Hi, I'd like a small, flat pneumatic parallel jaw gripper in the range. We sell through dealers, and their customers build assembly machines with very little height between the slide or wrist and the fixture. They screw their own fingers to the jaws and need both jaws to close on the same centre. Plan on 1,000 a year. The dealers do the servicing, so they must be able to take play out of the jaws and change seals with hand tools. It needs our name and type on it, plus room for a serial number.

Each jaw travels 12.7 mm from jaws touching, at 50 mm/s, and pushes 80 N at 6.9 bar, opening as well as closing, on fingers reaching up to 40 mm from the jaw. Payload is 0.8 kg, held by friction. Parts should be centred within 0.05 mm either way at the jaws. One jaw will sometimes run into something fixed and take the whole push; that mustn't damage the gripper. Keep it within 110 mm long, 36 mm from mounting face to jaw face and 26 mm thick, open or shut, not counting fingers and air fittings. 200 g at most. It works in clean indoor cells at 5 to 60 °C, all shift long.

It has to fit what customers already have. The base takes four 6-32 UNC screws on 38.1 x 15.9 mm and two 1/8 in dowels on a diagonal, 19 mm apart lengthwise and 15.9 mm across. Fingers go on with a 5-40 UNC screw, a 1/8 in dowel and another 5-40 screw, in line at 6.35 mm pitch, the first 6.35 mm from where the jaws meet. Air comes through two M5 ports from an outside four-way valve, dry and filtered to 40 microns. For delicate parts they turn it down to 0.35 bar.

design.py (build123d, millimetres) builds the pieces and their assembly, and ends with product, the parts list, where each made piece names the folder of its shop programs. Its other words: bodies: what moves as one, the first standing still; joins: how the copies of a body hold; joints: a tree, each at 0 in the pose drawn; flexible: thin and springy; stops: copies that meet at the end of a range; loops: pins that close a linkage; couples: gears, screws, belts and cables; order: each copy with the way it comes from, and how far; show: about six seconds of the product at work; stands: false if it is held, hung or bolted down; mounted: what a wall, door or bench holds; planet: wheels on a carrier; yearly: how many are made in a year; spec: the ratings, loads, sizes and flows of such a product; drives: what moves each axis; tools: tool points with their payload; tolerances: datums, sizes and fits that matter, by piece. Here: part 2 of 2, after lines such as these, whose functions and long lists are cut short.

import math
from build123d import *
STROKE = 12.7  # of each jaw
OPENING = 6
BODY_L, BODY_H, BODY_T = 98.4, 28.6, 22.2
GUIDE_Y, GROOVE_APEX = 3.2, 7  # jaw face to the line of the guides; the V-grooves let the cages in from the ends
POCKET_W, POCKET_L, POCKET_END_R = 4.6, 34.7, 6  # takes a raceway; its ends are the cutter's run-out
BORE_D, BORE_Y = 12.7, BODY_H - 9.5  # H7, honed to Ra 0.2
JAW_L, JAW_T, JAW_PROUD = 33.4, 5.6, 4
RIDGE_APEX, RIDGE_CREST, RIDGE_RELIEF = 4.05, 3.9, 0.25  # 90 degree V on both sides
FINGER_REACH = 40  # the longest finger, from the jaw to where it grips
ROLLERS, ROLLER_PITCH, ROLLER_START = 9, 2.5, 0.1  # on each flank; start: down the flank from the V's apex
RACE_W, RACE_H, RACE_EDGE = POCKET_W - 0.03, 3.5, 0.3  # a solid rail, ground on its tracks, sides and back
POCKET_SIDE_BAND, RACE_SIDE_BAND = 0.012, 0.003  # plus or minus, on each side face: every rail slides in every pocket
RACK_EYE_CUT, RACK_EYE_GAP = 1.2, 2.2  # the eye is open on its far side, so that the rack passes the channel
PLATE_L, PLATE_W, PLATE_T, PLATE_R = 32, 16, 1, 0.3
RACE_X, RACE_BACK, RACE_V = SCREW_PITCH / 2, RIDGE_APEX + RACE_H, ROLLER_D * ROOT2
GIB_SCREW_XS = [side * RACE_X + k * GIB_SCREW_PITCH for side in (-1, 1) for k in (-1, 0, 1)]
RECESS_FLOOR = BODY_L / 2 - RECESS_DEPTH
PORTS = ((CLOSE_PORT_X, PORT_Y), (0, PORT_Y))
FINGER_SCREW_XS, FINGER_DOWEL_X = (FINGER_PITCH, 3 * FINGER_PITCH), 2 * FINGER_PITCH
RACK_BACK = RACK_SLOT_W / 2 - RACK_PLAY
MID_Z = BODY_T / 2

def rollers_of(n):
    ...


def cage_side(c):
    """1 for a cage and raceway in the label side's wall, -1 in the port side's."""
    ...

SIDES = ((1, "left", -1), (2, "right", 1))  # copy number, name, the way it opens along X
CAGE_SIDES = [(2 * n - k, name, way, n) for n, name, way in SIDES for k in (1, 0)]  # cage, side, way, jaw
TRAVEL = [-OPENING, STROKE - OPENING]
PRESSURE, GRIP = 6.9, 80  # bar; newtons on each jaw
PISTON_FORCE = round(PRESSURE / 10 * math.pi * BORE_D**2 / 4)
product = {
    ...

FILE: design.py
    "order": [
        {"put": ["Body-1"]},
        {"put": ["Gallery ball-1"], "from": [1, 0, 0], "travel": 12},
        *[{"put": [f"Raceway-{c}"], "path": [[0, 0, -cage_side(c) * RIDGE_APEX], [0, -10, 0]]} for c, *_ in CAGE_SIDES],
        {"put": [f"Gib screw-{k + 1}" for k in range(len(GIB_SCREW_XS))], "from": [0, 0, -1], "travel": 6},  # left slack until the cages are in, then set to no play
        *[step for n, name, way in SIDES for step in (
            {"group": f"{name} piston with seals", "steps": [
                {"put": [f"Piston-{n}"]},
                *[{"put": [f"{ring}-{2 * n - k}"], "from": [(1 - 2 * k) * way, 0, 0], "travel": 10} for ring in ("Guide ring", "Piston seal") for k in (1, 0)]]},
            {"put": [f"@{name} piston with seals"], "from": [way, 0, 0], "travel": 50})],
        *[{"put": [f"Rack-{n}"], "path": [[0, 0, -way * (RACK_BACK - RACK_EYE_CUT) / 2], [0, -15, 0]]} for n, _, way in SIDES],
        {"put": ["Pinion axle-1"], "from": [0, -1, 0], "travel": 15},
        {"put": ["Pinion-1"], "from": [0, -1, 0], "travel": 15},
        *[step for n, name, _ in SIDES for step in (
            {"group": f"{name} jaw with pin", "steps": [
                {"put": [f"Jaw-{n}"]},
                {"put": [f"Drive pin-{n}"], "from": [0, 1, 0], "travel": 8}]},
            {"put": [f"@{name} jaw with pin"], "from": [0, -1, 0], "travel": 25})],
        {"put": ["Preload screw-2"], "from": [0, 0, -1], "travel": 25},
        *[step for c, _, way, _ in CAGE_SIDES for step in (
            {"group": f"loaded cage {c}", "steps": [
                {"put": [f"Cage-{c}"]},
                *[{"put": rollers_of(c)[k * ROLLERS:(k + 1) * ROLLERS], "travel": 4,
                   "from": [0, (2 * k - 1) * (1 if c % 2 else -1), cage_side(c)]} for k in (0, 1)]]},
            {"put": [f"@loaded cage {c}"], "from": [way, 0, 0], "travel": 40})],
        *[{"put": [f"{piece}-{n}"], "from": [way, 0, 0], "travel": 20} for n, _, way in SIDES for piece in ("Cage stop", "Stop screw")],
        {"put": ["Preload screw-1", "Preload screw-3"], "from": [0, 0, -1], "travel": 25},
        *[step for n, name, way in SIDES for step in (
            {"group": f"{name} plug", "steps": [
                {"put": [f"End plug-{n}"]},
                {"put": [f"Plug seal-{n}"], "from": [-way, 0, 0], "travel": 4}]},
            {"put": [f"@{name} plug"], "from": [way, 0, 0], "travel": 8},
            {"put": [f"Retaining ring-{n}"], "from": [way, 0, 0], "travel": 5})],
        {"put": ["Nameplate-1", "Foil strip-1"], "from": [0, 0, 1], "travel": 5},
    ],
    "show": [
        {"move": {"left jaw": TRAVEL[1]}, "seconds": 0.8},
        {"move": {"left jaw": TRAVEL[0]}, "seconds": 1.5},
        {"move": {"left jaw": TRAVEL[1]}, "seconds": 1.5},
        {"move": {"left jaw": TRAVEL[0]}, "seconds": 1.2},
        {"move": {"left jaw": 0}, "seconds": 1},
    ],
    "tolerances": {
        "Body": {"features": [{"at": [side * RACE_X, GUIDE_Y + face * POCKET_W / 2, wall * (RACE_BACK - 1)], "place": POCKET_SIDE_BAND}
                              for side in (-1, 1) for wall in (-1, 1) for face in (-1, 1)]},
        "Raceway": {"features": [{"at": [0, face * RACE_W / 2, RACE_H / 2], "place": RACE_SIDE_BAND} for face in (-1, 1)]},
    },
    "spec": {
        "size": [BODY_L, BODY_H + JAW_PROUD, BODY_T + PLATE_T],
        "grams": 178,
        "mates": [["Body-1", "M5"]],
        "work": [{"drive": "left jaw", "by": "fluid", "out": "right jaw", "travel": STROKE, "newtons": GRIP, "rated": PISTON_FORCE}],  # through the pinion, as when only one jaw meets the work
        "loads": [{"in": "Body-1", "bar": PRESSURE},
                  *[{"on": f"Jaw-{n}", "newtons": GRIP, "way": [way, 0, 0], "at": [way * (OPENING + FINGER_DOWEL_X), -JAW_PROUD - FINGER_REACH, MID_Z]} for n, _, way in SIDES]],
        "flows": [{"of": "air", "bar": PRESSURE, "in": [*PORTS[1], 1], "out": [0, BORE_Y, MID_Z], "bore": 0.4},  # a stroke in 0.25 s needs 0.35
                  *[{"of": "air", "bar": PRESSURE, "in": [*PORTS[0], 1], "out": [way * (RECESS_FLOOR - 1), BORE_Y, MID_Z], "bore": 0.4} for *_, way in SIDES]],
    },
}
